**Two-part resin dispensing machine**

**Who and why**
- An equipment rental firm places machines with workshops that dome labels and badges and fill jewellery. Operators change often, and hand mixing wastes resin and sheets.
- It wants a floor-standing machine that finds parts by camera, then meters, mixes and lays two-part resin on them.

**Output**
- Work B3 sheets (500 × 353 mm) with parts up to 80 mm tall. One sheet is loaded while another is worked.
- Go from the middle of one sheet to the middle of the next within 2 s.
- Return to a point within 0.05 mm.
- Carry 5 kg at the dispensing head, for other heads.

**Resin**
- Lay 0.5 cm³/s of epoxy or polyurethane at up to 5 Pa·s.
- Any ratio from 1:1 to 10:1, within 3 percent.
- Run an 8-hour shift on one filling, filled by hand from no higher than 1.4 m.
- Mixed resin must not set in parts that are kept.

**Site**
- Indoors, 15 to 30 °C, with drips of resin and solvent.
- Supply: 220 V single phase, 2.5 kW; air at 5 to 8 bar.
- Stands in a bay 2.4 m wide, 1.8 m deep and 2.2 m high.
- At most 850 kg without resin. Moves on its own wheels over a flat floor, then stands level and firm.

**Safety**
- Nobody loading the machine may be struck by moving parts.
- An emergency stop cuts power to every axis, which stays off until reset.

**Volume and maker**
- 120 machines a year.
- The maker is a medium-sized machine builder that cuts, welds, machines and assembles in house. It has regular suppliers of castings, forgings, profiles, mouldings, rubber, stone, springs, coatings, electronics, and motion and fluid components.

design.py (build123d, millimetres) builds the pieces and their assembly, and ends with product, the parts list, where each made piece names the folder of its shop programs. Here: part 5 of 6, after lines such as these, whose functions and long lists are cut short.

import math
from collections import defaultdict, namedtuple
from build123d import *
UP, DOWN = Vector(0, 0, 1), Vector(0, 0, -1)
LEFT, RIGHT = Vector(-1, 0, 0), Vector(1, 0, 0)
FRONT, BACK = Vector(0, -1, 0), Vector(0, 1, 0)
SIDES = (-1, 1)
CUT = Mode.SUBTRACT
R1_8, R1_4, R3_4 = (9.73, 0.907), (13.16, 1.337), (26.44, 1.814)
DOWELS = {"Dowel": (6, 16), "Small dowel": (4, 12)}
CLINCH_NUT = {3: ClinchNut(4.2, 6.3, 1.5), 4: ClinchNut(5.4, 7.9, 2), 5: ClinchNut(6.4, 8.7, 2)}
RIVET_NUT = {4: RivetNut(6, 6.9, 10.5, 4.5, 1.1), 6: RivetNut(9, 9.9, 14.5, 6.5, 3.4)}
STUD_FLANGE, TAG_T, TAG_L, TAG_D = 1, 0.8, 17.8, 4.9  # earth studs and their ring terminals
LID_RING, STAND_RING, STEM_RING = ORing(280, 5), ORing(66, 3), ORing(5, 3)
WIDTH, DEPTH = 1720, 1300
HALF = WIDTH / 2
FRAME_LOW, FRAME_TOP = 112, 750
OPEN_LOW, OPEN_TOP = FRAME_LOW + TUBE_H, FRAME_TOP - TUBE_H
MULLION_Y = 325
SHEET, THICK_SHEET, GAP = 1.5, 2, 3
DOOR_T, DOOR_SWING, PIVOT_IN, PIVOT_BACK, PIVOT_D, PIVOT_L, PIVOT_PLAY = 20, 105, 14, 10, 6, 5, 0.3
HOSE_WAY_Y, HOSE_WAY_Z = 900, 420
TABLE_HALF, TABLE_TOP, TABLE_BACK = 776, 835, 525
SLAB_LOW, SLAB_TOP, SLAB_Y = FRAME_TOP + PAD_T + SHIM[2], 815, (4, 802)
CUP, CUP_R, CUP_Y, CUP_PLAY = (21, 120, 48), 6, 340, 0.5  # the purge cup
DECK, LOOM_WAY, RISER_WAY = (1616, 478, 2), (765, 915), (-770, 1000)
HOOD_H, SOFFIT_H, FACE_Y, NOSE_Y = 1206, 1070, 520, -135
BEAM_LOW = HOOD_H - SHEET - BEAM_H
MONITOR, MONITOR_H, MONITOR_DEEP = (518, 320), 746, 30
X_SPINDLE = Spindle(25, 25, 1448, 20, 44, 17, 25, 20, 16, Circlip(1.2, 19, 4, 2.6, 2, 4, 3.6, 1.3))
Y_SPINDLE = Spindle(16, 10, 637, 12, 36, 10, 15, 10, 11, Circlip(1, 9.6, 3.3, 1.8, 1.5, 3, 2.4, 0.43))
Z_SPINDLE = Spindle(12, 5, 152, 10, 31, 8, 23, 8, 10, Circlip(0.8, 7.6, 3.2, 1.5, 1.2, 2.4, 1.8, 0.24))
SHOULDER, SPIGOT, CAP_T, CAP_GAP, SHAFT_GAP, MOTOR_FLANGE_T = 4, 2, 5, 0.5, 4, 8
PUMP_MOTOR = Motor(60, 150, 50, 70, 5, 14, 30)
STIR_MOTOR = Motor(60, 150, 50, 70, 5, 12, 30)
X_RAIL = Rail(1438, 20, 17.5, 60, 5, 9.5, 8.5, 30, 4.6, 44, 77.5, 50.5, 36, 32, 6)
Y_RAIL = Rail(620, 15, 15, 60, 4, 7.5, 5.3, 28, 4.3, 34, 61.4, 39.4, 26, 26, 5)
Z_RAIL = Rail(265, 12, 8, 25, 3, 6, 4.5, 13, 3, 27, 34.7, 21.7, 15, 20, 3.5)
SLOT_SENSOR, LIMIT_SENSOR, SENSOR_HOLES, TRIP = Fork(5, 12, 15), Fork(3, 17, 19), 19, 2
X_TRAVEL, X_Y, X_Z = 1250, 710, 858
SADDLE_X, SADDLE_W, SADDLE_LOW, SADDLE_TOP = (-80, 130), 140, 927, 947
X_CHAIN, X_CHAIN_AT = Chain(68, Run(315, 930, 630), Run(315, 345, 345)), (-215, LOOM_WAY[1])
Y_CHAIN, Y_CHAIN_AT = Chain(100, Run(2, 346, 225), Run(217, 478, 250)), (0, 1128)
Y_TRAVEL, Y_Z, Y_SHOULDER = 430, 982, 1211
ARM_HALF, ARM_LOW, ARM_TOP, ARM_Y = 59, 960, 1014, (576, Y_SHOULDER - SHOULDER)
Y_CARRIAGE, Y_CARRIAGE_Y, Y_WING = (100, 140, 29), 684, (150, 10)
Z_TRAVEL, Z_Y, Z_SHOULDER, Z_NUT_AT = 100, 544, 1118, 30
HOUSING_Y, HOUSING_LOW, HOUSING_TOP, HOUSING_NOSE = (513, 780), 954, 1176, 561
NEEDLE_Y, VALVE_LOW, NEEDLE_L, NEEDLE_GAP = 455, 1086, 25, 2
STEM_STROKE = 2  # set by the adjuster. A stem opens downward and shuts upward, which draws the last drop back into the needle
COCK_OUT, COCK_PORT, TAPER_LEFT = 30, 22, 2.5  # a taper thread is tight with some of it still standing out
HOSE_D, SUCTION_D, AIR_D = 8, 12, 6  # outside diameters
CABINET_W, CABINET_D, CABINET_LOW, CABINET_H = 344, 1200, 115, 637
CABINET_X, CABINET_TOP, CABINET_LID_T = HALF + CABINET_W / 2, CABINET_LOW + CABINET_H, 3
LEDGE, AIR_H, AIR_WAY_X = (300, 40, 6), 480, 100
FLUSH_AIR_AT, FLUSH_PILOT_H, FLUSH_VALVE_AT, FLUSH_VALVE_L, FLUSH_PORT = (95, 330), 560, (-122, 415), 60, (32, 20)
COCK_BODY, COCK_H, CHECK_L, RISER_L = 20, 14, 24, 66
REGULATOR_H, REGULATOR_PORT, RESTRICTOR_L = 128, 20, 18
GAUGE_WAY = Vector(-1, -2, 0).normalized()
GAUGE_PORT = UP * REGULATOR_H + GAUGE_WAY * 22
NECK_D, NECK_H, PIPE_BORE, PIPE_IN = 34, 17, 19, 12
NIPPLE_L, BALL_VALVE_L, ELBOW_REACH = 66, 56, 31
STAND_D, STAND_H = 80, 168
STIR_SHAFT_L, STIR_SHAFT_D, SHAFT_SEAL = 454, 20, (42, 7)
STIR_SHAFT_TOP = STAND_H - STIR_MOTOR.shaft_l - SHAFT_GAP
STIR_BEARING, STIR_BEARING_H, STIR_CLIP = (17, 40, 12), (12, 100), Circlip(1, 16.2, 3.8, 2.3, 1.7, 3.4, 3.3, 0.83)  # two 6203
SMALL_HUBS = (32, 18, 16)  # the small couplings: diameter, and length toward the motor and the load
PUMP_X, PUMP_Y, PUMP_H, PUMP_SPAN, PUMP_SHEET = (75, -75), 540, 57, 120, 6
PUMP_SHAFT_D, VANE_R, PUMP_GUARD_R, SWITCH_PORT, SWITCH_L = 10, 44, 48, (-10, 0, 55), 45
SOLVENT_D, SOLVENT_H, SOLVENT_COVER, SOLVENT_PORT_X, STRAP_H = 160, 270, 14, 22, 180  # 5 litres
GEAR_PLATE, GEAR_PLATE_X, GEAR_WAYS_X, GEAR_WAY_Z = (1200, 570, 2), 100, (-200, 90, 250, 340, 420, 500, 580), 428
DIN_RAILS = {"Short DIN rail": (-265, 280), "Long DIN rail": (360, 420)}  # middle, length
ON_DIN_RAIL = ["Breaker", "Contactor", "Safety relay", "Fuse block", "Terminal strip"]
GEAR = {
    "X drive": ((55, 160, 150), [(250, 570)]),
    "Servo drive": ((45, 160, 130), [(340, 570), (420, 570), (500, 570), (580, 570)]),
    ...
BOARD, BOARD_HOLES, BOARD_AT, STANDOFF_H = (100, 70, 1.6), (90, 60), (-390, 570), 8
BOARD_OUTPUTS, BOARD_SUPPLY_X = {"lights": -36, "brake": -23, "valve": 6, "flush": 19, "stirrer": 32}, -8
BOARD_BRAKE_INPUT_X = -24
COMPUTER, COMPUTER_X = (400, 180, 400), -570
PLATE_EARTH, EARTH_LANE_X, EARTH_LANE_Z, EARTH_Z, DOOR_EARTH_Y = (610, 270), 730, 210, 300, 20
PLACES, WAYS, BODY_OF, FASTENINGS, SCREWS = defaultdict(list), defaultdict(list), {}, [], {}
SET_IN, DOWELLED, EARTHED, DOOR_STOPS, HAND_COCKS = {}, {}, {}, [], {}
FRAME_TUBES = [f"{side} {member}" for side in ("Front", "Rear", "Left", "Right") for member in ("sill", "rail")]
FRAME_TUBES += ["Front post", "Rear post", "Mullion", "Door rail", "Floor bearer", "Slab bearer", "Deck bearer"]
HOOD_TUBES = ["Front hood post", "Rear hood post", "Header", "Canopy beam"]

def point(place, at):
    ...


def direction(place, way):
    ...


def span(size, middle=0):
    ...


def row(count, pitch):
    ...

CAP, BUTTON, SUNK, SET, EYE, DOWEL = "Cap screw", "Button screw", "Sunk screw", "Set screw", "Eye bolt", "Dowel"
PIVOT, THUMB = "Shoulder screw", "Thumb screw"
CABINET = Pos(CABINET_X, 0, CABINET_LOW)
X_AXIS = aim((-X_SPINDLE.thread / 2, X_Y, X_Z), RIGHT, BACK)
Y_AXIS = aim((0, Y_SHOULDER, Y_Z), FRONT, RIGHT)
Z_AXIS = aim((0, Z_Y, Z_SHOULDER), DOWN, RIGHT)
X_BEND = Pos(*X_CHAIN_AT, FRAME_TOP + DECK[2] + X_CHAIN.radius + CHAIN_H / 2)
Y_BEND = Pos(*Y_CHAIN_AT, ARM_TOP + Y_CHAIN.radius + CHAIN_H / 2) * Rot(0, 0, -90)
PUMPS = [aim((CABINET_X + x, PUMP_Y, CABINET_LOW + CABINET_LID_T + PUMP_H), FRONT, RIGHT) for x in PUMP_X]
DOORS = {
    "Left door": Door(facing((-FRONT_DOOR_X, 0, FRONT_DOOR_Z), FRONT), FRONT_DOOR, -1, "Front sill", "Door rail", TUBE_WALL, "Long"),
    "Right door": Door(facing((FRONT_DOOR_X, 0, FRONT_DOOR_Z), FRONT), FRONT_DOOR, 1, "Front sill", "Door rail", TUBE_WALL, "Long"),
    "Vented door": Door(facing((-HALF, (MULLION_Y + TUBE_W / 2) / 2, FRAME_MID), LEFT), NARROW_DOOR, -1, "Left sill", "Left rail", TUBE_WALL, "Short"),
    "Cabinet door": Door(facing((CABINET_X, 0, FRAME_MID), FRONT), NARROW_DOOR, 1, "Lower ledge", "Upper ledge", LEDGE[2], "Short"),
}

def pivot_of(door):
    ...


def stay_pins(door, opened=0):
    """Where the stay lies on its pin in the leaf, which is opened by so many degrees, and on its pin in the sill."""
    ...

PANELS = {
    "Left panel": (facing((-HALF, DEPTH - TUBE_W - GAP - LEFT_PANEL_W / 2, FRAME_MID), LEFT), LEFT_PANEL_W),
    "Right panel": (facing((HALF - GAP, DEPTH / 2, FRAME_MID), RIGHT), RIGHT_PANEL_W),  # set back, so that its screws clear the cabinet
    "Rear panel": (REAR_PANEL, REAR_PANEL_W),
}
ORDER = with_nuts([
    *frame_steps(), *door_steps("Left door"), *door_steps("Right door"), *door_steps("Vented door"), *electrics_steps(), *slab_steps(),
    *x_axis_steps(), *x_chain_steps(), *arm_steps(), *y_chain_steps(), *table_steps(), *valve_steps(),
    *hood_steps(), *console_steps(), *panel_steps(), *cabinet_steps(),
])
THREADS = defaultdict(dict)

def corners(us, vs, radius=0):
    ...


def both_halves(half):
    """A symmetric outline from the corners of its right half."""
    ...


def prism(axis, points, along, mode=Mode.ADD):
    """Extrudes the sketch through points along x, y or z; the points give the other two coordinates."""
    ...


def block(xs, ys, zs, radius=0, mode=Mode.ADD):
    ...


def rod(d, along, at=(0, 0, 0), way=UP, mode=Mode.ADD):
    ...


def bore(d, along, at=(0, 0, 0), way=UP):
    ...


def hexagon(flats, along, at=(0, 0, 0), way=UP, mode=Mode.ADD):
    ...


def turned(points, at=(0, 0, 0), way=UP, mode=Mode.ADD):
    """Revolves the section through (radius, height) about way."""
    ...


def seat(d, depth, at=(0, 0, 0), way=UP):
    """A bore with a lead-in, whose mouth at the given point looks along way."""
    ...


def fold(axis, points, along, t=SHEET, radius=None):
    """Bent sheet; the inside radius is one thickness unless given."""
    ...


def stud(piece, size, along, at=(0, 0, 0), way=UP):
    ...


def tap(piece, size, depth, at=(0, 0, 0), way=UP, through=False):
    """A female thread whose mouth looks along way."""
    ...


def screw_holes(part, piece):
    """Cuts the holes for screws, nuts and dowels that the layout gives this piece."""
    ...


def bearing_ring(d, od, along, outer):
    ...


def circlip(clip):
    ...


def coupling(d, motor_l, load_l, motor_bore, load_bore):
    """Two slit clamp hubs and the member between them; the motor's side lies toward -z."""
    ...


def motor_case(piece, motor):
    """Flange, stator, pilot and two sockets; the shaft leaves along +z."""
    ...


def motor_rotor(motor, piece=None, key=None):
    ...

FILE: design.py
def make_stirrer_stand():
    """The bearing housing: the upper bearing carries the shaft's weight, and the lower one the tank's pressure. Its inside is"""
    (_, od, width), (lower, upper), (hub_d, motor_l, load_l) = STIR_BEARING, STIR_BEARING_H, SMALL_HUBS
    with BuildPart() as stand:
        rod(STAND_D, (0, STAND_H))
        chamfer(stand.edges().filter_by(GeomType.CIRCLE), 0.5)
        bore(STIR_SHAFT_D + 4, (0, STAND_H))
        seat(STIR_MOTOR.pilot, 4, (0, 0, STAND_H))
        bore(od + 1, (upper + width + 1, STAND_H))
        seat(od, width + 1, (0, 0, upper + width + 1))
        seat(SHAFT_SEAL[0], SHAFT_SEAL[1] + 0.3, way=DOWN)
        seat(od - 0.01, lower + width - SHAFT_SEAL[1] - 0.3, (0, 0, SHAFT_SEAL[1] + 0.3), DOWN)  # M7: the lower outer ring is pressed home
        for shoulder in (lower + width, upper):  # clear of the inner rings
            bore(od - 6, span(3, shoulder))
        bore(3, (0, STAND_D), (0, 0, lower - 2), BACK)  # shows a leaking seal before resin reaches the bearing
        for z in (motor_l / 2 + 1, -load_l / 2 - 1):  # for the key of the coupling's clamp screws
            bore(8, (0, STAND_D), (-0.36 * hub_d, 0, STIR_SHAFT_TOP + SHAFT_GAP / 2 + z), BACK)
        screw_holes(stand, "Stirrer stand")
    return stand.part


def make_stirrer_shaft():
    """Its journal is turned to k6 for both bearings"""
    shoulder, groove = STIR_BEARING_H[0] - STIR_SHAFT_TOP, STIR_BEARING_H[1] + STIR_BEARING[2] - STIR_SHAFT_TOP
    end, journal, r = STIR_MOTOR.shaft / 2, (STIR_BEARING[0] + 0.01) / 2, STIR_SHAFT_D / 2
    with BuildPart() as shaft:
        turned([(0, 0), (end - 0.5, 0), (end, -0.5), (end, groove + 4), (journal - 0.5, groove + 4), (journal, groove + 3.5), (journal, shoulder),
                (r, shoulder), (r, 3 - STIR_SHAFT_L), (r - 1, -STIR_SHAFT_L), (0, -STIR_SHAFT_L)])
        turned(corners((STIR_CLIP.groove / 2, r), (groove, groove + STIR_CLIP.t + 0.1)), mode=CUT)
        screw_holes(shaft, "Stirrer shaft")
    return shaft.part


def make_stirrer_outer_ring():
    return bearing_ring(*STIR_BEARING[:2], (0, STIR_BEARING[2]), outer=True)


def make_stirrer_inner_ring():
    return bearing_ring(*STIR_BEARING[:2], (0, STIR_BEARING[2]), outer=False)


def make_stirrer_circlip():
    return circlip(STIR_CLIP)


def make_stirrer_coupling():
    return coupling(*SMALL_HUBS, STIR_MOTOR.shaft, STIR_MOTOR.shaft)


def make_paddle():
    """An upright blade, broadside to the resin"""
    with BuildPart() as paddle:
        fold("x", [(-12, -THICK_SHEET), (15, -THICK_SHEET), (15, 60)], span(170), THICK_SHEET)
        screw_holes(paddle, "Paddle")
    return paddle.part


def make_stirrer_motor():
    return motor_case("Stirrer motor", STIR_MOTOR)


def make_stirrer_motor_shaft():
    return motor_rotor(STIR_MOTOR)


def make_pipe_neck():
    with BuildPart() as neck:
        rod(NECK_D, (4 - NECK_H, 0))
        rod(R3_4[0], (-NECK_H, 4 - NECK_H))
        stud("Pipe neck", R3_4, (-NECK_H - PIPE_IN, -NECK_H))
        chamfer(neck.edges().sort_by(Axis.Z)[0], 1.2)
        bore(PIPE_BORE, (-NECK_H - PIPE_IN, 0))
    return neck.part


def make_pipe_nipple():
    with BuildPart() as nipple:
        rod(27, (0, NIPPLE_L))
        stud("Pipe nipple", R3_4, (0, -PIPE_IN))
        stud("Pipe nipple", R3_4, (NIPPLE_L, NIPPLE_L + PIPE_IN))
        bore(PIPE_BORE, (-PIPE_IN, NIPPLE_L + PIPE_IN))
    return nipple.part


def make_pipe_elbow():
    """Male thread down, female thread toward -y."""
    corner, mouth = (0, 0, ELBOW_REACH), (0, -ELBOW_REACH, ELBOW_REACH)
    with BuildPart() as elbow:
        stud("Pipe elbow", R3_4, (0, -PIPE_IN))
        rod(32, (0, ELBOW_REACH))
        with Locations(corner):
            Sphere(19)
        rod(34, (0, ELBOW_REACH), corner, FRONT)
        rod(38, (-6, 0), mouth, FRONT)
        tap("Pipe elbow", R3_4, PIPE_IN + 2, mouth, FRONT)
        bore(PIPE_BORE - 1, (-PIPE_IN, ELBOW_REACH))
        bore(PIPE_BORE + 1, (-10, ELBOW_REACH), corner, FRONT)
    return elbow.part


def make_ball_valve():
    with BuildPart() as valve:
        hexagon(32, (0, BALL_VALVE_L))
        turned(corners((0, 20), span(28, BALL_VALVE_L / 2)))
        rod(14, (0, 30), (0, 0, BALL_VALVE_L / 2), FRONT)
        bore(8.1, (14, 30), (0, 0, BALL_VALVE_L / 2), FRONT)
        tap("Ball valve", R3_4, PIPE_IN + 2, way=DOWN)
        tap("Ball valve", R3_4, PIPE_IN + 2, (0, 0, BALL_VALVE_L))
        bore(PIPE_BORE, (0, BALL_VALVE_L))
    return valve.part


def make_ball_valve_handle():
    with BuildPart() as handle:
        prism("z", both_halves([(4, -26, 2), (10, 0, 8), (4, 26, 2)]), (0, 10))
        rod(8, (-16, 0))
        hexagon(8, (10, 13))
    return handle.part


def make_strainer():
    branch = (0, 0, -25)
    with BuildPart() as strainer:
        stud("Strainer", R3_4, (0, PIPE_IN))
        hexagon(32, (-8, 0))
        turned([(0, -55), (19, -55, 6), (19, -8), (0, -8)])
        rod(16, (0, 28), branch, RIGHT)
        hexagon(19, (27, 40), branch, RIGHT)
        bore(PIPE_BORE, (-48, PIPE_IN))
        bore(SUCTION_D - 2, (0, 40), branch, RIGHT)
        bore(SUCTION_D, (24, 40), branch, RIGHT)
    return strainer.part


def make_level_probe():
    with BuildPart() as probe:
        stud("Level probe", R1_4, (0, -10))
        hexagon(19, (0, 8))
        rod(18, (8, 34))
        rod(8, (-340, -10))
    return probe.part


def make_vent_cock():
    """Set to pass air from its port into the tank. A quarter turn shuts the air off and opens the tank to the room through the silencer, for filling."""
    half = COCK_BODY / 2
    with BuildPart() as cock:
        stud("Vent cock", R1_4, (0, -10))
        rod(13, (0, COCK_H))
        block(span(COCK_BODY), span(COCK_BODY), span(COCK_BODY, COCK_H), 3)
        rod(10, (0, half + 10), (0, 0, COCK_H), RIGHT)
        bore(5, (half / 2, half + 10), (0, 0, COCK_H), RIGHT)
        tap("Vent cock", R1_8, 7, (0, half, COCK_H), BACK)
        bore(4, (0, half), (0, 0, COCK_H), BACK)
        bore(5, (-10, COCK_H + 2.5))
        bore(5.1, (COCK_H + half / 2, COCK_H + half))
    return cock.part


def make_vent_handle():
    top = COCK_H + COCK_BODY / 2
    with BuildPart() as handle:
        prism("z", both_halves([(3, -22, 2), (8, 0, 6), (4, 9, 2)]), (top, top + 7))
        rod(5, (top - COCK_BODY / 4, top))
    return handle.part


def tube_fitting(piece, length, passage):
    """A straight body with a taper stud, and a push-in socket for the air tube."""
    with BuildPart() as fitting:
        stud(piece, R1_8, (0, -5.5))
        rod(9.5, (0, TAPER_LEFT))
        hexagon(12, (TAPER_LEFT, length - 6))
        rod(11, (length - 6, length))
        bore(passage, (-5.5, length))
        bore(AIR_D, (length - 10, length))
    return fitting.part


def make_check_valve():
    return tube_fitting("Check valve", CHECK_L, 3)


def make_restrictor():
    """Should the regulator stick open, this passes 1.3 g/s at most: a third of what one safety valve lets off at 0.55 bar"""
    return tube_fitting("Restrictor", RESTRICTOR_L, 1)


def make_riser():
    with BuildPart() as pipe:
        stud("Riser", R1_4, (0, -10))
        rod(13, (0, TAPER_LEFT))
        hexagon(17, (TAPER_LEFT, RISER_L))
        tap("Riser", R1_4, 12, (0, 0, RISER_L))
        bore(7, (-10, RISER_L))
    return pipe.part


def make_pressure_gauge():
    """Shows that a tank is vented before its cock or lid is opened"""
    with BuildPart() as gauge:
        stud("Pressure gauge", R1_4, (0, -10))
        rod(13, (0, TAPER_LEFT))
        block(span(14), span(14), (TAPER_LEFT, 14))
        turned([(0, -9.5), (19.5, -9.5, 2), (19.5, 16.5, 1), (17, 16.5), (17, 15), (0, 15)], (0, 0, 28), FRONT)
        bore(2, (-10, 10))
    return gauge.part


def make_safety_valve():
    with BuildPart() as valve:
        stud("Safety valve", R1_4, (0, -10))
        hexagon(17, (0, 10))
        turned([(0, 10), (8, 10), (8, 50, 2), (3, 50), (3, 57), (0, 57)])
        bore(5, (-10, 10))
    return valve.part


def make_tank_regulator():
    """Stands on a blind post. Air comes in at the back, and leaves on either side for the two tanks' cocks."""
    with BuildPart() as regulator:
        stud("Tank regulator", R1_4, (0, -10))
        hexagon(17, (0, 8))
        turned([(0, 8), (7, 8), (7, 30), (13, 34), (13, 96), (18, 100), (18, 146), (13, 148), (13, 174, 3), (0, 174)])
        rod(14, (-22, 0), GAUGE_PORT, GAUGE_WAY)
        for way in (BACK, LEFT, RIGHT):
            rod(13, (0, REGULATOR_PORT), UP * REGULATOR_H, way)
        tap("Tank regulator", R1_8, 9, GAUGE_PORT, GAUGE_WAY)
        tap("Tank regulator", R1_8, 8, (0, REGULATOR_PORT, REGULATOR_H), BACK)
    return regulator.part


def make_tank_gauge():
    with BuildPart() as gauge:
        turned([(0, 0), (16, 0), (16, 14, 2), (13, 14), (13, 13), (0, 13)], GAUGE_PORT, GAUGE_WAY)
        stud("Tank gauge", R1_8, (0, -7), GAUGE_PORT, GAUGE_WAY)
    return gauge.part


def make_pump_bracket():
    """A channel: the pump on one leg, its motor on the other, each in a clearance hole for its pilot."""
    with BuildPart() as bracket:
        fold("x", [(PUMP_GUARD_R, 0), (-PUMP_H, 0), (-PUMP_H, -PUMP_SPAN), (PUMP_GUARD_R, -PUMP_SPAN)], span(84), PUMP_SHEET)
        bore(PUMP_MOTOR.pilot + 0.3, (-PUMP_SPAN, 0))
        screw_holes(bracket, "Pump bracket")
    return bracket.part


def make_pump_guard():
    """Keeps fingers from the coupling and the vane, and runs on over the motor as a roof against drips"""
    outside, tail = PUMP_GUARD_R + SHEET, -PUMP_SPAN - PUMP_MOTOR.length - 10
    with BuildPart() as guard:
        fold("z", both_halves([(outside, -VANE_R), (outside, outside)]), (tail, 3))
        block(span(2 * outside), (-VANE_R, PUMP_MOTOR.flange / 2), (tail, -PUMP_SPAN - 3), mode=CUT)
        screw_holes(guard, "Pump guard")
    return guard.part


def make_pump_coupling():
    """Its sliding middle takes up what the bracket's two legs are out of line."""
    return coupling(*SMALL_HUBS, PUMP_MOTOR.shaft, PUMP_SHAFT_D)


def make_gear_pump():
    with BuildPart() as pump:
        block(span(62), span(62), (0, 10), 5)
        rod(PUMP_MOTOR.pilot - 0.04, (-3, 0))
        block(span(38), span(60), (10, 55), 10)
        for way, hose in ((LEFT, HOSE_D), (RIGHT, SUCTION_D)):  # compression unions in the Rp1/4 ports
            hexagon(19, (19, 34), (0, 0, 35), way)
            bore(hose, (21, 34), (0, 0, 35), way)
            bore(hose - 2, (13, 34), (0, 0, 35), way)
        tap("Gear pump", R1_4, 11, SWITCH_PORT)
        bore(2, (35, SWITCH_PORT[2]), (-15, 0, 0))
        bore(PUMP_SHAFT_D + 0.1, (-3, 20))
        bore(24.1, (19.95, 40.05))
        screw_holes(pump, "Gear pump")
    return pump.part


def make_pressure_switch():
    """Stops both pumps at 12 bar, before a bypass opens and spoils the ratio"""
    with BuildPart() as switch:
        stud("Pressure switch", R1_4, (0, -9))
        rod(13, (0, TAPER_LEFT))
        hexagon(22, (TAPER_LEFT, 16))
        turned([(0, 16), (10.5, 16), (10.5, SWITCH_L, 2), (0, SWITCH_L)])
        bore(3, (-9, 5))
    return switch.part


def make_pump_shaft():
    with BuildPart() as shaft:
        rod(PUMP_SHAFT_D, (PUMP_MOTOR.shaft_l + SHAFT_GAP - PUMP_SPAN, 20))
        chamfer(shaft.edges().sort_by(Axis.Z)[0], 0.5)
        rod(24, (20, 40))
    return shaft.part


def make_pump_vane():
    """Its holes pass the sensor, which counts the pump's turns."""
    with BuildPart() as vane:
        turned([(5.01, 0), (VANE_R, 0), (VANE_R, 2), (11, 2), (11, 13), (5.01, 13)])
        with PolarLocations(PUMP_H - PUMP_SHEET - SLOT_SENSOR.beam, 12):
            Hole(2.5)
        screw_holes(vane, "Pump vane")
    return vane.part


def make_pump_motor():
    return motor_case("Pump motor", PUMP_MOTOR)


def make_pump_motor_shaft():
    return motor_rotor(PUMP_MOTOR)


def make_solvent_tank():
    r, top = SOLVENT_D / 2, SOLVENT_H + SOLVENT_COVER
    with BuildPart() as tank:
        turned([(0, 0), (r, 0, 8), (r, SOLVENT_H, 25), (40, SOLVENT_H), (40, top), (0, top)])
        turned([(0, 1.5), (r - 1.5, 1.5, 7), (r - 1.5, SOLVENT_H - 1.5, 24), (0, SOLVENT_H - 1.5)], mode=CUT)
        hexagon(14, (top, top + 16), (-SOLVENT_PORT_X, 0, 0))  # the dip tube's compression union
        bore(HOSE_D, (top + 3, top + 16), (-SOLVENT_PORT_X, 0, 0))
        tap("Solvent tank", R1_4, 12, (SOLVENT_PORT_X, 0, top))
        for side in SIDES:
            bore(6, (SOLVENT_H - 2, top + 16), (side * SOLVENT_PORT_X, 0, 0))
        screw_holes(tank, "Solvent tank")
    return tank.part


def make_flush_valve():
    """Solvent comes in at the side and leaves below; the pilot air comes in at the front."""
    with BuildPart() as valve:
        block(span(36), span(30), (0, 30), 3)
        turned([(0, 30), (14, 30), (14, FLUSH_VALVE_L, 3), (0, FLUSH_VALVE_L)])
        bore(4, (FLUSH_VALVE_L - 8, FLUSH_VALVE_L))
        for way in (RIGHT, FRONT):
            hexagon(14, (14, FLUSH_PORT[0]), UP * FLUSH_PORT[1], way)
            bore(HOSE_D, (FLUSH_PORT[0] - 13, FLUSH_PORT[0]), UP * FLUSH_PORT[1], way)
        screw_holes(valve, "Flush valve")
    return valve.part


def make_tank_strap():
    r = SOLVENT_D / 2
    with BuildPart() as strap:
        fold("z", both_halves([(r + 34, 0), (r, 0), (r, -SOLVENT_D)]), span(30))
        screw_holes(strap, "Tank strap")
    return strap.part


def make_air_service_unit():
    with BuildPart() as regulator:
        block(span(50), span(40), (0, 46), 4)
        turned([(0, -110), (17, -110, 10), (17, 20), (14, 20), (14, 60, 3), (0, 60)], (0, 0, 24), BACK)
        rod(38, (46, 62))
        screw_holes(regulator, "Air service unit")
    return regulator.part


def make_solenoid_valve():
    with BuildPart() as valve:
        block(span(56), span(27), (0, 18), 1)
        block((28, 60), span(22), (0, 24), 2)  # the coil
        screw_holes(valve, "Solenoid valve")
    return valve.part


# ---------------------------------------------------------------- Bill of materials, joins and joints

SHAPES = {}
WHITE, BLACK = "#f0f0f2 paint", "#1e1d22 paint"
BLACK_ANODISED = "#1c1b21 anodised aluminium"


def copies(piece, shape):
    SHAPES[piece] = shape
    return [place * shape for place in PLACES[piece]]


def threads_of(piece):
    listed = [{key: value for key, value in thread.items() if key != "through"} for thread in THREADS[piece].values()]
    return {"threads": listed} if listed else {}


def made(material, finish, *pieces):
    return {piece: {"folder": piece.lower().replace(" ", "_"), "material": material, "finish": finish, **threads_of(piece)} for piece in pieces}


def bought(name, *parts, **more):
    """The parts (piece, material, finish, grams) of one thing that is sold as such."""
    return {piece: {"bought": name, "material": material, "finish": finish, "grams": grams, **threads_of(piece), **more} for piece, material, finish, grams in parts}


def axis_units(axis, spindle, rail, thrust, tail, motor, grams):
    """The bought drive train of one axis; grams in the order of the parts."""
    g, clip = iter(grams), spindle.clip

    def steel(*parts):
        return [(f"{axis} {part}", "bearing steel", "ground steel", next(g)) for part in parts]

    return {
        **bought(f"profile rail and carriages {rail.w}, {rail.length} long", *steel("rail", "guide block")),
        **bought(f"ball screw and nut {spindle.d} x {spindle.lead}, thread {spindle.thread} long", *steel("ball screw", "ball nut")),
        **bought(f"sealed angular contact ball bearing pair {thrust} DB", *steel("thrust outer ring", "thrust inner ring")),
        **bought(f"BEARING {tail}", *steel("tail outer ring", "tail inner ring")),
        **bought(f"bearing lock nut M{spindle.journal} x 1", (f"{axis} lock nut", "steel", "blackened steel", next(g))),
        **bought(f"shaft circlip DIN 471 {spindle.tail_d} x {clip.t}, groove {clip.groove} x {clip.t + 0.1:.1f}", (f"{axis} circlip", "spring steel", "blackened steel", clip.grams)),
        **bought(motor, (f"{axis} motor", "aluminium", "black paint", next(g)), (f"{axis} rotor", "steel", "bright steel", next(g))),
    }


def screw_list():
    standards, listed = {CAP: "ISO4762", BUTTON: "ISO7380", SUNK: "ISO10642", SET: "ISO4026"}, {}
    for piece, (style, d, length) in SCREWS.items():
        if style in standards:
            listed[piece] = {"bought": f"{standards[style]} M{d}x{length}", "finish": "blackened steel" if style == SUNK else "stainless steel"}
        else:
            name, grams = {EYE: (f"eye bolt M{d} x {length}", 60), PIVOT: (f"shoulder screw {PIVOT_D} x {PIVOT_L}, M{d}", 5),
                           THUMB: (f"knurled thumb screw M{d} x {length}, low, head 16 x 3.5", 6)}[style]
            listed |= bought(name, (piece, "stainless steel 304", "stainless steel", grams))
    return listed


def piece_list():
    stainless, nylon, plastic = ("stainless steel 304", "stainless steel"), ("PA6", "black plastic"), "PC-ABS V0"
    return {
        **made("mild steel S235", BLACK, *FRAME_TUBES, "Door post", "Welded bush", "Stay post", "Panel strip", "Slab pad",
               "Corner plate", "Middle plate", "Foot boss", "Chain bracket", "Chain post", "Pump bracket"),
        **made("steel DC01", BLACK, "Floor pan", "Deck", "Apron", "Left button plate", "Right button plate", "Camera bracket"),
        **made("steel DC01", WHITE, *DOORS, *PANELS, "Left hood side", "Right hood side", "Hood face", "Hood back", "Left console", "Right console",
               "Soffit", "Fascia", "Roof", "Camera hatch", "Motor box", "Arm tunnel", "Monitor bracket", "Front guard", "Rear guard", "Z cover side", "Z cover lid",
               "Cabinet floor", "Cabinet inner wall", "Cabinet outer wall", "Cabinet front", "Cabinet back", "Cabinet top", "Cabinet hatch", "Rear hatch", "Service cover",
               "Tank shelf", "Tank strap"),
        **made("mild steel S235", WHITE, *HOOD_TUBES, "Lower ledge", "Upper ledge", "Long stiffener", "Short stiffener"),
        **made("mild steel S235", "zinc steel", "Latch tongue", "Long stay", "Short stay"),
        **made("galvanised steel DX51D", "zinc steel", "Electrical plate", "X flag", "Y flag", "Z flag", "Belt guard", "Pump guard", "Drip tray"),
        **made("aluminium 6063-T6", "aluminium", "X base", "X cover", "Arm"),
        **made("aluminium 6061-T6", "aluminium", "X bearing block", "X end block", "X nut holder", "X motor mount", "Y carriage", "Y nut holder",
               "Y bearing block", "Y motor mount", "Arm end plate", "Z bearing block", "Z foot block", "Z nut holder", "Z motor plate", "Z base",
               "X bearing cap", "Y bearing cap", "Z bearing cap", "Z stop block", "Pump vane", "Stirrer stand"),
        **made("aluminium 6061-T6", BLACK_ANODISED, "Table back strip", "Table side strip", "Table divider", "Tray", "X carriage", "Saddle",
               "Z plate", "Z stop bar", "Valve block", "Cylinder post", "Mixer nut"),
        **made("steel C45", "blackened steel", "X spacer", "Y spacer", "Z spacer"),
        **made("stainless steel 303", "stainless steel", "Valve seat", "Valve stem", "Gland", "Mixer adapter"),
        **made(*stainless, "Bright strip", "Tank shell", "Tank bottom", "Tank collar", "Tank flange", "Plain lid", "Stirrer lid", "Pipe neck", "Funnel", "Funnel lid", "Stirrer shaft", "Paddle"),
        **made("rubber EPDM", "black rubber", "Outlet gasket"),
        **made("rubber NBR", "black rubber", "Stop pad"),
        **made("PTFE", "white plastic", "Stem guide", "Poppet"),
        **made("acrylic", "white plastic", "Diffuser"),
        **made("FR4", "green", "Output board"),
        **screw_list(),
        **{pin: {"bought": f"ISO2338 {d}x{length}"} for pin, (d, length) in DOWELS.items()},
        **bought("parallel key DIN6885 A 2 x 2 x 18, steel C45", ("Screw key", "steel C45", "bright steel", 0.55)),
        **bought("parallel key DIN6885 A 5 x 5 x 18, steel C45", ("Motor key", "steel C45", "bright steel", 3.3)),
        **bought("grease nipple M6, DIN 71412 A, straight", ("Grease nipple", "steel", "zinc steel", 3.1)),
        **bought("slotted machinery shims 35 x 30, pack of 3 mm in leaves of 0.025 to 1", ("Slab shim", *stainless, 20)),
        "Locking nut": {"bought": "ISO10511 M4"},
        "Standoff": {"bought": f"STANDOFF M3x{GEAR_PLATE[2] + STANDOFF_H}"},
        **{f"Clinch nut M{d}": {"bought": f"CLINCH M{d}"} for d in CLINCH_NUT},
        **{piece: entry for d, size in RIVET_NUT.items()
           for piece, entry in bought(f"blind rivet nut M{d}, reduced head, sheet 0.5-3, steel", (f"Rivet nut M{d}", "steel", "zinc steel", size.grams)).items()},
        **{piece: {"bought": f"ORING {ring.bore}x{ring.cord}", "material": "rubber EPDM"}
           for piece, ring in (("Lid ring", LID_RING), ("Stand ring", STAND_RING), ("Stem ring", STEM_RING))},
        **bought("weld stud M5 x 10, ISO 13918 PT, steel 4.8, copper plated", ("Weld stud", "steel", "copper", 1.5)),
        **bought("insulated ring terminal M5 for a 2.5 mm2 earth wire", ("Ring terminal", "copper", "tin", 0.85)),
        **bought("serrated flange nut M5, class 8, zinc plated, DIN 6923", ("Flange nut", "steel", "zinc steel", 2.1)),
        **bought("ISO4035 M16", ("Foot nut", "steel", "zinc steel", 18)),
        **axis_units("X", X_SPINDLE, X_RAIL, 7004, 6004, "AC servo motor 750 W, 2.39 N m, 17-bit encoder", (3180, 300, 5510, 658, 90, 45, 45, 23, 45, 1600, 700)),
        **axis_units("Y", Y_SPINDLE, Y_RAIL, 7001, 6000, "AC servo motor 400 W, 1.27 N m, 17-bit encoder", (900, 180, 985, 241, 30, 14, 13, 6, 15, 850, 350)),
        **axis_units("Z", Z_SPINDLE, Z_RAIL, 7000, 608, "AC servo motor 200 W, 0.64 N m, 17-bit encoder, 24 V spring brake", (172, 34, 160, 100, 26, 12, 8, 4, 10, 900, 300)),
        **bought("disc coupling with clamp hubs 44 x 50, bores 19 and 17", ("Large coupling", "aluminium", "aluminium", 170)),
        **bought("disc coupling with clamp hubs 32 x 34, bores 14 and 10", ("Small coupling", "aluminium", "aluminium", 65)),
        **bought("Oldham coupling with clamp hubs 32 x 34, bores 14 and 10", ("Pump coupling", "aluminium", "aluminium", 60)),
        **bought("timing pulley HTD 3M, 30 teeth, 9 mm belt, bore 8 with keyway", ("Screw pulley", "aluminium", "aluminium", 30)),
        **bought("timing pulley HTD 3M, 30 teeth, 9 mm belt, bore 14 with keyway", ("Motor pulley", "aluminium", "aluminium", 24)),
        **bought("timing belt HTD 3M, 9 wide, endless, 270 long", ("Z belt", "rubber", "black rubber", 6)),
        **bought("closed cable chain 25 x 65, R68, with tie combs", ("X chain lower run", *nylon, 240), ("X chain bend", *nylon, 800), ("X chain upper run", *nylon, 16)),
        **bought("closed cable chain 25 x 65, R100, with tie combs", ("Y chain lower run", *nylon, 140), ("Y chain bend", *nylon, 540), ("Y chain upper run", *nylon, 105)),
        **bought("oval rubber grommet 92 x 52", ("Grommet", "rubber EPDM", "grey rubber", 8)),
        **bought("sensor junction box 24 V, four M8 sockets", ("Sensor box", *nylon, 60)),
        **bought("urethane buffer 20 x 30, 90 Shore A, stud M6", ("Buffer", "TPU", "black rubber", 16)),
        **bought("urethane buffer 14 x 20, 90 Shore A, stud M4", ("Small buffer", "TPU", "black rubber", 5)),
        **bought("cable tie mount with M4 brass insert", ("Tie mount", *nylon, 1.5)),
        **bought("slotted optical sensor 24 V, 5 mm slot, 16 deep", ("Limit sensor", "PBT-GF30", "black plastic", 6)),
        **bought("slotted optical sensor 24 V, 5 mm slot", ("Slot sensor", "PBT-GF30", "black plastic", 5)),
        **bought("compact air cylinder 16 x 5, through rod with stroke adjuster", ("Air cylinder", "aluminium", "aluminium", 72), ("Piston rod", *stainless, 85)),
        **bought("push-in elbow M5, 4 mm tube", ("Air elbow", "brass", "black plastic", 4)),
        **bought("three-way ball cock, taper stud R1/4, ports Rp1/8", ("Inlet cock", "brass", "nickel", 120), ("Inlet handle", "PA6", "black plastic", 15)),
        **bought("compression elbow, taper stud R1/8, for 8 mm hose", ("Hose elbow", "brass", "brass", 28)),
        **bought("static mixing tube, 17 mm bell, 5 mm bore, 24 elements, Luer lock", ("Mixing tube", "PP", "white plastic", 5)),
        **bought("dispensing needle 25 long, 13 gauge, 1.8 mm bore, Luer lock", ("Needle", *stainless, 1)),
        **bought("levelling foot M16, steel base 80, 800 kg", ("Levelling foot", "steel", "chrome", 600)),
        **bought("low swivel castor 66 x 39, 250 kg", ("Castor fork", "steel", "blackened steel", 700), ("Castor wheel", "PA6", "black plastic", 150)),
        **bought("lapped marble machine slab 1552 x 798 x 50 with threaded inserts and a pocket", ("Slab", "stone", "#1e1d22 paint", 167000)),
        **bought("disposable trough 100 ml, 21 x 120 x 48", ("Purge cup", "PP", "#1c1b21 plastic", 14)),
        **bought("recessed door pull 48 x 116", ("Door pull", "ABS", "#d0d0d2 plastic", 25), inside="black plastic"),
        **bought("flush lever cabinet lock 30 x 120", ("Latch", "zinc", "chrome", 170), ("Latch spindle", "zinc", "chrome", 25)),
        **bought("magnetic catch 46 x 14, 4 kg", ("Magnetic catch", "ABS", "white plastic", 14)),
        **bought("nylon spacer washer 6.4 x 12 x 3", ("Pivot washer", "PA6", "black plastic", 0.3)),
        **bought("monitor 22 inch, 220 V 25 W, VESA 100", ("Monitor", plastic, "#121118 plastic", 2900)),
        **bought("touch panel 7 inch, 24 V 5 W, with M3 brass inserts", ("Touch panel", plastic, "#333338 plastic", 700), ("Touch glass", "glass", "#4a5260 plastic", 35)),
        **bought("industrial camera 20 MP, USB 3, with 16 mm C-mount lens", ("Camera", "aluminium", "black paint", 190)),
        **bought("LED light bar 24 V 18 W, 1500 long", ("Light bar", "aluminium", "white plastic", 600)),
        **bought("push button 22 mm, momentary, 1 NO, 24 V", ("Push button", *stainless, 40)),
        **bought("stop button 22 mm, red, 2 NC, 24 V", ("Stop button", "PA6", "#a01c28 plastic", 35)),
        **bought("selector switch 22 mm, two positions, 24 V", ("Selector switch", "PA6", "black plastic", 40)),
        **bought("emergency stop button 22 mm, 40 mm low head, 2 NC, 24 V", ("Emergency stop", "PA6", "#d8341e plastic", 55)),
        **bought("panel nut M22 x 1", ("Ring nut", "brass", "nickel", 5)),
        **bought("nylon cable gland M20 x 1.5 with lock nut, for a 9 mm cord", ("Mains gland", *nylon, 13), ("Gland nut", *nylon, 2)),
        **bought("mains isolator switch, two poles, 250 V 25 A", ("Isolator", plastic, "red plastic", 180)),
        **bought("fan 120 x 25, 24 V 3 W", ("Fan", "PBT-GF30", "black plastic", 150)),
        **bought("servo drive 220 V 750 W, 15 A peak, with safe torque off", ("X drive", plastic, "dark grey plastic", 1300)),
        **bought("servo drive 220 V 400 W, 9 A peak, with safe torque off", ("Servo drive", plastic, "dark grey plastic", 900)),
        **bought("four-axis motion controller 24 V, Ethernet", ("Motion controller", "steel", "black paint", 700)),
        **bought("PLC 24 V, two pulse outputs", ("PLC", plastic, "light grey plastic", 450)),
        **bought("circuit breaker, two poles, 250 V 16 A", ("Breaker", plastic, "white plastic", 220)),
        **bought("mains filter 250 V 20 A", ("Mains filter", "steel", "zinc steel", 400)),
        **bought("contactor 18 A, coil 24 V, with mirror contact", ("Contactor", plastic, "grey plastic", 380)),
        **bought("top-hat rail EN 60715, 35 x 7.5, 280 long", ("Short DIN rail", "steel", "zinc steel", 98)),
        **bought("top-hat rail EN 60715, 35 x 7.5, 420 long", ("Long DIN rail", "steel", "zinc steel", 147)),
        **bought("safety relay, two channels, monitored reset and feedback loop, 24 V", ("Safety relay", plastic, "yellow plastic", 200)),
        **bought("enclosed power supply 220 V to 24 V, 350 W", ("Power supply", "aluminium", "aluminium", 760)),
        **bought("covered terminal strip 250 V 25 A with earth bar", ("Terminal strip", plastic, "grey plastic", 450)),
        **bought("industrial computer 220 V 200 W with solid-state disk", ("Computer", "steel", "black paint", 7500)),
        **bought("fuse block 24 V, four ways: 8 A, 3 A, 2 A and 1 A", ("Fuse block", plastic, "grey plastic", 90)),
        **bought("ball valve Rp3/4, butterfly handle", ("Ball valve", *stainless, 260), ("Ball valve handle", "aluminium", "black paint", 18)),
        **bought("barrel nipple R3/4 x 90", ("Pipe nipple", *stainless, 190)),
        **bought("street elbow R3/4", ("Pipe elbow", *stainless, 200)),
        **bought("angle strainer R3/4, 100 mesh, compression union for 12 mm hose", ("Strainer", *stainless, 300)),
        **bought("level probe R1/4, high and low points, 24 V", ("Level probe", *stainless, 180)),
        **bought("3/2 hand cock R1/4, port Rp1/8, vents downstream through a silencer", ("Vent cock", *stainless, 70), ("Vent handle", "PA6", "#2a48a0 plastic", 3)),
        **bought("check valve R1/8, 6 mm tube, EPDM seat, opens at 0.05 bar", ("Check valve", *stainless, 18)),
        **bought("fixed restrictor R1/8, 6 mm tube, 1 mm orifice", ("Restrictor", "brass", "nickel", 15)),
        **bought("hexagon extension R1/4 x 66", ("Riser", *stainless, 105)),
        **bought("pressure gauge 40, 0 to 1 bar, R1/4 below", ("Pressure gauge", *stainless, 80)),
        **bought("safety valve R1/4, 0.5 bar", ("Safety valve", "brass", "brass", 70)),
        **bought("air regulator on an R1/4 post, with dryer and gauge, 0 to 1 bar", ("Tank regulator", "aluminium", "aluminium", 260), ("Tank gauge", "brass", "#c8a018 plastic", 40)),
        **bought("rotary shaft seal 20 x 42 x 7, type A, FKM", ("Shaft seal", "rubber FKM", "black rubber", 14)),
        **bought("BEARING 6203", ("Stirrer outer ring", "bearing steel", "ground steel", 45), ("Stirrer inner ring", "bearing steel", "ground steel", 20)),
        **bought("shaft circlip DIN 471 17 x 1, groove 16.2 x 1.1", ("Stirrer circlip", "spring steel", "blackened steel", STIR_CLIP.grams)),
        **bought("Oldham coupling with clamp hubs 32 x 34, bores 12 and 12", ("Stirrer coupling", "aluminium", "aluminium", 60)),
        **bought("planetary gear motor 24 V 25 W, 60 rpm, 2 N m", ("Stirrer motor", *stainless, 1100), ("Stirrer motor shaft", "steel", "bright steel", 300)),
        **bought("AC servo motor 200 W with planetary gearbox 10:1, IP65", ("Pump motor", "aluminium", "black paint", 1400), ("Pump motor shaft", "steel", "bright steel", 450)),
        **bought("metering gear pump 1.2 cm3 a turn, PTFE shaft seal, built-in bypass at 15 bar", ("Gear pump", *stainless, 1000), ("Pump shaft", *stainless, 120)),
        **bought("pressure switch R1/4, set to 12 bar, 1 NC, 24 V", ("Pressure switch", *stainless, 85)),
        **bought("air-piloted 2/2 solvent valve, shut by its spring, PTFE seals, unions for 8 mm hose", ("Flush valve", *stainless, 280)),
        **bought("pressure tank 5 l for solvent, 8 bar, with dip tube and safety valve", ("Solvent tank", *stainless, 2300)),
        **bought("air filter-regulator G1/4 with gauge, 8 bar", ("Air service unit", "aluminium", "grey paint", 350)),
        **bought("solenoid valve 5/2, M5 ports, 24 V 3 W", ("Solenoid valve", "aluminium", "aluminium", 110)),
    }


def join_list(boxes):
    def joined(kind, firsts, seconds):
        """Every pair of these copies, or of the copies of these pieces, that meet."""
        of = lambda names: [copy for copy in boxes if copy in names or copy.rpartition("-")[0] in names]
        meet = lambda a, b: all(p < s + 0.3 and r < q + 0.3 for p, q, r, s in zip(a.min, a.max, b.min, b.max))
        return [[a, b, kind] for a in of(firsts) for b in of(seconds) if meet(boxes[a], boxes[b])]

    sills, rails = ([f"{side} {member}" for side in ("Front", "Rear", "Left", "Right")] for member in ("sill", "rail"))
    sides, hood_posts = ["Left hood side", "Right hood side"], ["Front hood post", "Rear hood post"]
    walls = ["Cabinet inner wall", "Cabinet outer wall"]
    return [
        # MIG on frame, hood and cabinet, stitched on thin sheet; TIG on the stainless tanks and funnels
        *joined("weld", sills + rails + ["Door rail", "Panel strip"], ["Front post", "Rear post", "Mullion"]),
        *joined("weld", ["Floor bearer", "Slab bearer", "Deck bearer", "Corner plate"], sills[2:] + rails[2:]),
        *joined("weld", ["Floor pan", "Middle plate"], sills),
        *joined("weld", ["Slab pad"], ["Slab bearer"]),
        *joined("weld", ["Door post"], ["Front sill", "Door rail"]),
        *joined("weld", ["Long stiffener-1", "Short stiffener"], ["Left door", "Vented door", "Cabinet door"]),
        ["Long stiffener-2", "Right door-1", "weld"],
        *joined("weld", ["Foot boss", "Front post", "Rear post"], ["Corner plate", "Middle plate"]),
        *joined("weld", hood_posts + ["Hood face", "Left console", "Right console", "Soffit", "Fascia"], sides),
        *joined("weld", ["Header"], hood_posts + ["Canopy beam", "Hood face"]),
        *joined("weld", ["Soffit", "Monitor bracket", "Canopy beam"], ["Hood face", "Fascia"]),
        *joined("weld", ["Cabinet floor", "Tank shelf", "Cabinet front", "Cabinet back"], walls),
        *joined("weld", ["Lower ledge", "Upper ledge", "Cabinet floor"], ["Cabinet front", "Cabinet back"]),
        *joined("weld", ["Tank collar", "Tank flange", "Tank bottom"], ["Tank shell"]),
        *joined("weld", ["Pipe neck"], ["Tank bottom", "Funnel"]),
        *[join for copy, piece in SET_IN.items() for join in joined({"Clinch": "press", "Rivet": "crimp"}.get(copy.split()[0], "weld"), [copy], [piece])],
        *joined("press", ["Standoff"], ["Electrical plate"]),
        *joined("clamp", ["Large coupling", "Small coupling", "Pump coupling"], ["X ball screw", "X rotor", "Y ball screw", "Y rotor", "Pump shaft", "Pump motor shaft"]),
        *[[pin, copy, "press"] for pin, copy in DOWELLED.items()],
        *joined("glue", ["Stop pad"], ["Z nut holder", "Z stop block"]),
        *joined("snap", ["Grommet"], [wall for wall in WAYS if wall != "Right panel"]),
        *[[f"{axis} circlip-1", f"{axis} ball screw-1", "snap"] for axis in "XYZ"],
        *joined("press", ["Valve seat"], ["Valve block"]),
        *joined("press", ["Stirrer inner ring"], ["Stirrer shaft"]),
        ["Stirrer circlip-1", "Stirrer shaft-1", "snap"],
        *joined("clamp", ["Stirrer coupling"], ["Stirrer shaft", "Stirrer motor shaft"]),
        *joined("snap", ON_DIN_RAIL, DIN_RAILS),
        *joined("press", ["Shaft seal", "Stirrer outer ring-1"], ["Stirrer stand"]),
        ["Needle-1", "Mixing tube-1", "press"],  # a Luer lock, whose collar screws the taper home
        ["Touch glass-1", "Touch panel-1", "glue"],
        *joined("rests", ["Solvent tank", "Funnel lid"], ["Cabinet floor", "Funnel"]),
        ["Purge cup-1", "Slab-1", "rests"],
    ]


def joint(name, kind, on, moves, place, way=UP, travel=None, **more):
    return {"name": name, "type": kind, "on": on, "moves": moves, "at": place.position, "axis": direction(place, way), **({"range": travel} if travel else {}), **more}


def screw_drive(axis, spindle, torque, speed):
    """A ball screw turns 90% of the motor's work into thrust; the servo peaks at three times its rating."""
    thrust = math.floor(torque * 2 * math.pi * 0.9 / (spindle.lead / 1000))
    return {"joint": axis, "by": [f"{axis} motor-1", f"{axis} rotor-1"], "rated": thrust, "peak": 3 * thrust, "speed": speed}


OPEN_FIRST = {"Right door": {"latch": 90}, "Left door": {"latch": 90, "right door": 45}}
JOINTS = [
    joint("X", "slide", "frame", "saddle", Pos(0, X_Y, X_Z), RIGHT, span(X_TRAVEL)),
    joint("Y", "slide", "saddle", "arm", Pos(0, Y_CARRIAGE_Y, Y_Z), FRONT, (0, Y_TRAVEL)),
    joint("Z", "slide", "arm", "head", Pos(0, Z_Y, Z_SHOULDER - Z_NUT_AT), DOWN, (0, Z_TRAVEL)),
    joint("X screw", "hinge", "frame", "X screw", X_AXIS),
    joint("Y screw", "hinge", "arm", "Y screw", Y_AXIS),
    joint("Z screw", "hinge", "arm", "Z screw", Z_AXIS),
    joint("Z rotor", "hinge", "arm", "Z rotor", PLACES["Z rotor"][0], DOWN),
    joint("X chain", "slide", "frame", "X chain", X_BEND, RIGHT, span(X_TRAVEL / 2)),
    joint("Y chain", "slide", "saddle", "Y chain", Y_BEND, RIGHT, (0, Y_TRAVEL / 2)),
    *[joint(f"stem {part}", "slide", "head", f"stem {part}", at, DOWN, (0, STEM_STROKE)) for part, at in zip("AB", PLACES["Piston rod"])],
    *[joint(f"pump {part}", "hinge", "frame", f"pump {part}", at) for part, at in zip("AB", PUMPS)],
    joint("stirrer", "hinge", "frame", "stirrer", PLACES["Stirrer motor"][0]),
    *[joint(name.lower(), "hinge", "frame", name.lower(), door.place * Pos(pivot_of(door)), BACK * door.side, (0, DOOR_SWING),
            **({"after": OPEN_FIRST[name]} if name in OPEN_FIRST else {})) for name, door in DOORS.items()],
    *[joint(f"{name.lower()} stay", "hinge", name.lower(), f"{name.lower()} stay", door.place * Pos(stay_pins(door)[0]), BACK) for name, door in DOORS.items()],
    *[joint(name, "hinge", BODY_OF.get(pair[0], "frame"), name, place, UP, (0, turn), holds_by=pair) for name, (place, turn, pair) in HAND_COCKS.items()],
    joint("latch", "hinge", "right door", "latch", PLACES["Latch spindle"][0], UP, (0, 90), holds_by=["Latch-1", "Latch spindle-1"]),
]

LOOPS = [
    {"between": [f"{name.lower()} stay", "frame"], "type": "slot", "at": point(door.place, sill), "axis": UP, "along": direction(door.place, sill - leaf).normalized()}
    for name, door in DOORS.items() for leaf, sill in [stay_pins(door)]
]
STOPS = [
    *[{"joint": name, "at": angle, "between": pair} for name, angle, pair in DOOR_STOPS],
    *[{"joint": f"stem {part}", "at": 0, "between": [f"Poppet-{k}", f"Valve seat-{k}"]} for k, part in enumerate("AB", 1)],
    *[{"joint": f"stem {part}", "at": STEM_STROKE, "between": [f"Piston rod-{k}", f"Air cylinder-{k}"]} for k, part in enumerate("AB", 1)],
]

OPEN, SHUT = {"stem A": STEM_STROKE, "stem B": STEM_STROKE}, {"stem A": 0, "stem B": 0}
SHOW = [
    {"move": {"Y": NEEDLE_Y - CUP_Y, "Z": 85, **OPEN}, "seconds": 0.6},
    {"move": {"pump A": 40, "pump B": 20, "stirrer": 90}, "seconds": 0.4},
    {"move": {"Z": 40, **SHUT}, "seconds": 0.3},
    {"move": {"X": -380, "Y": 340}, "seconds": 1.2},
    {"move": {"Z": Z_TRAVEL, **OPEN}, "seconds": 0.4},
    {"move": {"X": -240, "Y": 200, "pump A": 130, "pump B": 65, "stirrer": 270}, "seconds": 0.8},
    {"move": {"Z": 40, **SHUT}, "seconds": 0.4},
    {"move": {"X": 260, "Y": 400}, "seconds": 1.4},
    {"move": {"Z": Z_TRAVEL, **OPEN}, "seconds": 0.4},
    {"move": {"X": 380, "Y": 240, "pump A": 220, "pump B": 110, "stirrer": 450}, "seconds": 0.8},
    {"move": {"Z": 0, **SHUT}, "seconds": 0.6},
    {"move": {"X": 0, "Y": 0}, "seconds": 1.2},
]


# Each is drawn as its sheath from port to port, without plugs, tees and the ties that hold it to the frame

POWER, SIGNAL, LOW_VOLT, EARTH = "black rubber", "dark grey plastic", "red plastic", "green plastic"
BLUE_TUBE, CLEAR_TUBE, BLACK_TUBE = "#3f6fb5 plastic", "#c9ccd2 plastic", "black plastic"
BEND_RADIUS = 3.2  # in diameters
SIDE_GAP_X, LOOM_X, LOOM_Y = TABLE_HALF + 17, SADDLE_X[1] + 55, 595
CONDUIT = [(160, 890, 1030), dict(x=100, y=760, z=1080, r=80), dict(y=750, z=1215, r=80), (100, 660, 1225)]


def cable(d, finish, *route):
    """Straight runs joined by bends. A corner is a point, or the coordinates that change; a name is the body that carries the corners after it."""
    body, stops = "frame", []
    for item in route:
        if isinstance(item, str):
            body = item
        elif isinstance(item, dict):
            stops.append((body, Vector(*(item.get(axis, old) for axis, old in zip("xyz", stops[-1][1]))), item.get("r", BEND_RADIUS * d)))
        else:
            stops.append((body, Vector(item), BEND_RADIUS * d))
    ways = [(b[1] - a[1]).normalized() for a, b in zip(stops, stops[1:])]
    through = []
    for (body, corner, radius), before, after in zip(stops, ways[:1] + ways, ways + ways[-1:]):
        setback = radius * math.tan(math.radians(before.get_angle(after)) / 2)
        for at, way in ((corner - before * setback, before), (corner + after * setback, after)):
            if not through or (at - through[-1][1]).length > 0.5:
                through.append([body, at, way])
    return {"d": d, "finish": finish, "through": through}


def to(**coordinates):
    return coordinates


def square(target, order):
    """Corners that lead to target along one axis after another."""
    return [{axis: tuple(target)["xyz".index(axis)]} for axis in order]


def on(copy, *at):
    """A point of a copy, given in its piece's coordinates."""
    piece, _, number = copy.rpartition("-")
    return point(PLACES[piece][int(number) - 1], at)


def terminal(copy, across, end=-1, tier=0):
    """A terminal at the lower (-1) or upper (1) end of a unit on the electrical plate; further tiers lie behind the first."""
    if copy == "Output board-1":
        return on(copy, across, end * (BOARD[1] / 2 - 2), BOARD[2] + 2)
    _, h, depth = GEAR[copy.rpartition("-")[0]][0]
    return on(copy, across, end * h / 2, depth - 20 - 14 * tier)


def sockets(copy, motor):
    """The power socket and the encoder socket."""
    return [on(copy, 0, motor.flange / 2 + 12, z - motor.length) for z in (46, 14)]


def hose_way(column, tier):
    return Vector(HALF, HOSE_WAY_Y + 14 * column, HOSE_WAY_Z + 12 * tier)


def top_way(column):
    return Vector(CABINET_X + 14 * column, HOSE_WAY_Y, CABINET_TOP)


def air_way(column, tier):
    return point(CABINET, (11 * column - AIR_WAY_X, CABINET_D, AIR_H + 8 * tier))


def riser(k):
    """Up through the deck at the left, and forward to the back of the hood's face."""
    x, y = RISER_WAY[0] + 16 * (k % 2) - 8, RISER_WAY[1] + 12 * (k // 2) - 18
    return [to(x=x, y=y), to(z=FRAME_TOP + SOFFIT_H - 60 + 5 * k), to(y=FACE_Y + 70 + 8 * k)]


def loom(u, v, conduit=()):
    """Up through the deck and along both chains into the Z housing; u lies across the chains, and v is the layer."""
    x_bend, y_bend, x_r, y_r = X_BEND.position, Y_BEND.position, X_CHAIN.radius + v, Y_CHAIN.radius - v
    return [
        to(x=LOOM_WAY[0] - v, y=LOOM_WAY[1] + u), to(z=x_bend.Z - x_r),
        "X chain", to(x=x_bend.X - x_r, r=x_r), to(z=x_bend.Z + x_r, r=x_r),
        "saddle", to(x=LOOM_X - v), to(z=ARM_TOP + u / 2), *(conduit or [to(y=LOOM_Y + u, z=HOUSING_TOP - 20 + u / 2)]), to(y=LOOM_Y + u, z=y_bend.Z + y_r), to(x=u),
        "Y chain", to(y=y_bend.Y + y_r, r=y_r), to(z=y_bend.Z - y_r, r=y_r), "arm",
    ]


def to_arm(start, u, v, conduit=()):
    return [start, to(z=GEAR_WAY_Z + 24 + v), to(y=LOOM_WAY[1] + u), *loom(u, v, conduit)]


def plate_cables():
    def link(height, d, finish, start, end):
        return cable(d, finish, start, to(z=height), to(x=end.X, y=end.Y), end)

    strip, supply, relay, board, plc, motion = "Terminal strip-1", "Power supply-1", "Safety relay-1", "Output board-1", "PLC-1", "Motion controller-1"
    fuses, drives = "Fuse block-1", ["X drive-1"] + [f"Servo drive-{k}" for k in (1, 2, 3, 4)]
    below = [
        (6, POWER, terminal("Breaker-1", 0), terminal("Mains filter-1", 0)),
        (6, POWER, terminal(strip, -130), terminal(supply, 80)),
        (6, POWER, terminal("Contactor-1", 10), terminal("Contactor-2", -10)),
        (6, LOW_VOLT, terminal(supply, 100), terminal(fuses, 0)),
        (4, LOW_VOLT, terminal(relay, -4), terminal("Contactor-2", 10)),
        (4, LOW_VOLT, terminal(relay, 4), terminal("Contactor-1", -10)),
    ]
    between = [
        (6, POWER, terminal("Mains filter-1", 0, 1), terminal(strip, -110, 1)),
        (6, POWER, terminal(strip, -90, 1), terminal("Contactor-1", 0, 1)),
        *[(5, POWER, terminal("Contactor-2", x, 1), terminal(drive, -16)) for x, drive in zip(row(5, -8), drives)],
        *[(4, SIGNAL, terminal(source, x), terminal(drive, 16)) for source, x, drive in zip([motion] * 3 + [plc] * 2, (50, 40, 30, 55, 45), drives)],
        (4, SIGNAL, terminal(relay, 8, 1, 1), terminal(drives[0], 0)),
        *[(4, LOW_VOLT, terminal(fuses, x, 1), end) for x, end in zip((-20, -10, 0), (terminal(relay, 3, 1), terminal(plc, 35), terminal(motion, -60)))],
        (4, LOW_VOLT, terminal(relay, -3, 1), terminal(board, BOARD_SUPPLY_X)),
        (4, SIGNAL, terminal(motion, -80), terminal(plc, 25)),
        (3, SIGNAL, terminal(relay, 8, 1, 2), terminal(motion, -70)),
        (3, SIGNAL, terminal(relay, -8, 1, 2), terminal(plc, -40)),
    ]
    above = [
        (650, terminal(plc, -58, 1), terminal(board, 0, 1)),
        *[(668, terminal(a, 18, 1, 1), terminal(b, -18, 1, 1)) for a, b in zip(drives, drives[1:])],
        (680, terminal("Servo drive-2", 0, 1, 4), terminal(board, BOARD_BRAKE_INPUT_X, 1)),
    ]
    gland = on("Mains gland-1", 0, 0, 0)
    return [
        cable(9, POWER, (gland.X - 160, DEPTH + 70, 5), to(x=gland.X), to(z=gland.Z), *square(on("Isolator-1", 0, -32, -46), "yz")),
        cable(6, POWER, on("Isolator-1", 0, 32, -30), to(z=OPEN_TOP - 60), to(y=DEPTH - 150), to(x=terminal("Breaker-1", 0).X), to(z=GEAR_WAY_Z - 30), *square(terminal("Breaker-1", 0, 1), "yz")),
        *[link(224 - 7 * k, *wire) for k, wire in enumerate(below)],
        *[link(390 + 5 * k, *wire) for k, wire in enumerate(between)],
        *[link(height, 4, SIGNAL, start, end) for height, start, end in above],
        cable(6, POWER, terminal(strip, -90), *square(computer_port(0, 0), "zyx")),
        cable(5, SIGNAL, terminal(motion, -40), *square(computer_port(0, 7), "zyx")),
        *[cable(2, finish, terminal(fuses, 15 + x + s, 1), to(z=GEAR_WAY_Z - 30 + s), to(x=GEAR_WAYS_X[1] + x + s), *square(on(f"Fan-{k}", s, -60, -12), "yxz"))
          for k, x in ((1, 5), (2, -5)) for s, finish in zip(SIDES, (POWER, LOW_VOLT))],
    ]


def earth_wires():
    """One from the earth bar to each ring terminal; those of the doors hang in a loop beside the pivot."""
    lane, hose = to(x=EARTH_LANE_X), hose_way(0.5, -0.5)
    wires = []
    for k, (piece, tag) in enumerate(EARTHED.items()):
        end = point(tag, (TAG_L, 0, TAG_D / 2))
        if piece in DOORS:
            door = DOORS[piece]
            knee = point(door.place, (pivot_of(door)[0] - door.side * 8, DOOR_EARTH_Y + 170, -58))
            route = [*square(knee, "yxz"), piece.lower(), to(x=end.X, y=end.Y)]
        else:
            route = {
                "Rear panel": [lane, to(y=end.Y)],
                "X end block": [to(x=SIDE_GAP_X + 8), to(y=SLAB_Y[1] + 4), *square(end, "zx")],
                "Left hood side": [lane, to(y=end.Y), to(x=RISER_WAY[0] - 8), to(z=end.Z - 50), to(x=end.X)],
                "Cabinet inner wall": [lane, *square(hose, "yz"), to(x=HALF + 40), to(y=end.Y), to(x=end.X)],
                "Solvent tank": [lane, *square(hose_way(1.5, -0.5), "yz"), to(x=end.X), to(y=end.Y - 60, z=end.Z)],
            }.get(piece, [to(x=end.X, y=end.Y)])
        wires.append(cable(3, EARTH, terminal("Terminal strip-1", 140 - 10 * k), to(z=EARTH_LANE_Z + 3 * k), *route, end))
    return wires


def computer_port(column, tier):
    return on("Computer-1", COMPUTER[0] / 2, 30 * column, 50 + 30 * tier)


def hood_cables():
    def from_computer(k):
        return [computer_port(1, 8 + k), to(x=COMPUTER_X + 240), to(y=MULLION_Y), to(x=RISER_WAY[0]), *riser(k)]

    def from_plate(start, k):
        return [start, to(z=GEAR_WAY_Z + 6 * (k - 8)), to(y=RISER_WAY[1]), *riser(k)]

    buttons = [f"{piece}-{k + 1}" for piece in ("Selector switch", "Push button", "Stop button", "Emergency stop") for k in range(len(PLACES[piece]))]
    inputs = [terminal("PLC-1", x, 1) for x in row(len(buttons) - 3, 10)]
    inputs += [terminal("Safety relay-1", x, 1, tier) for x, tier in ((0, 1), (-8, 0), (8, 0))]  # the last push button is the reset
    light_x, over = -600, FRAME_TOP + BEAM_LOW + 35
    lights = [on(f"Light bar-{k}", light_x, 0, 0) for k in (1, 2, 3)]
    return [
        cable(6, SIGNAL, *from_computer(0), *square(on("Monitor-1", -120, 0, -MONITOR_DEEP), "xzy")),
        *[cable(5, SIGNAL, *from_computer(k), to(x=top.X), to(z=top.Z + 22), *square(top, "yz")) for k in (1, 2) for top in [on(f"Camera-{k}", 0, 0, 42)]],
        cable(6, POWER, *from_plate(terminal("Terminal strip-1", -140, 1), 3), *square(on("Monitor-1", -160, 0, -MONITOR_DEEP), "xzy")),
        cable(5, SIGNAL, *from_plate(terminal("PLC-1", -16), 4), *square(on("Touch panel-1", 0, 0, -30), "xzy")),
        cable(4, LOW_VOLT, *from_plate(terminal("Output board-1", BOARD_OUTPUTS["lights"]), 5), to(x=light_x), to(z=over), *square(lights[2], "yz")),
        *[cable(4, LOW_VOLT, lights[k + 1] + FRONT * 12, to(z=over), *square(lights[k], "yz")) for k in (0, 1)],
        *[cable(3, SIGNAL, start, to(z=OPEN_TOP + 10 + 4 * k), to(y=FACE_Y - 20), to(x=math.copysign(SIDE_GAP_X, end.X)), to(z=FRAME_TOP + 22), *square(end, "yxz"))
          for k, (start, end) in enumerate(zip(inputs, (on(button, 0, 0, -38) for button in buttons)))],
    ]
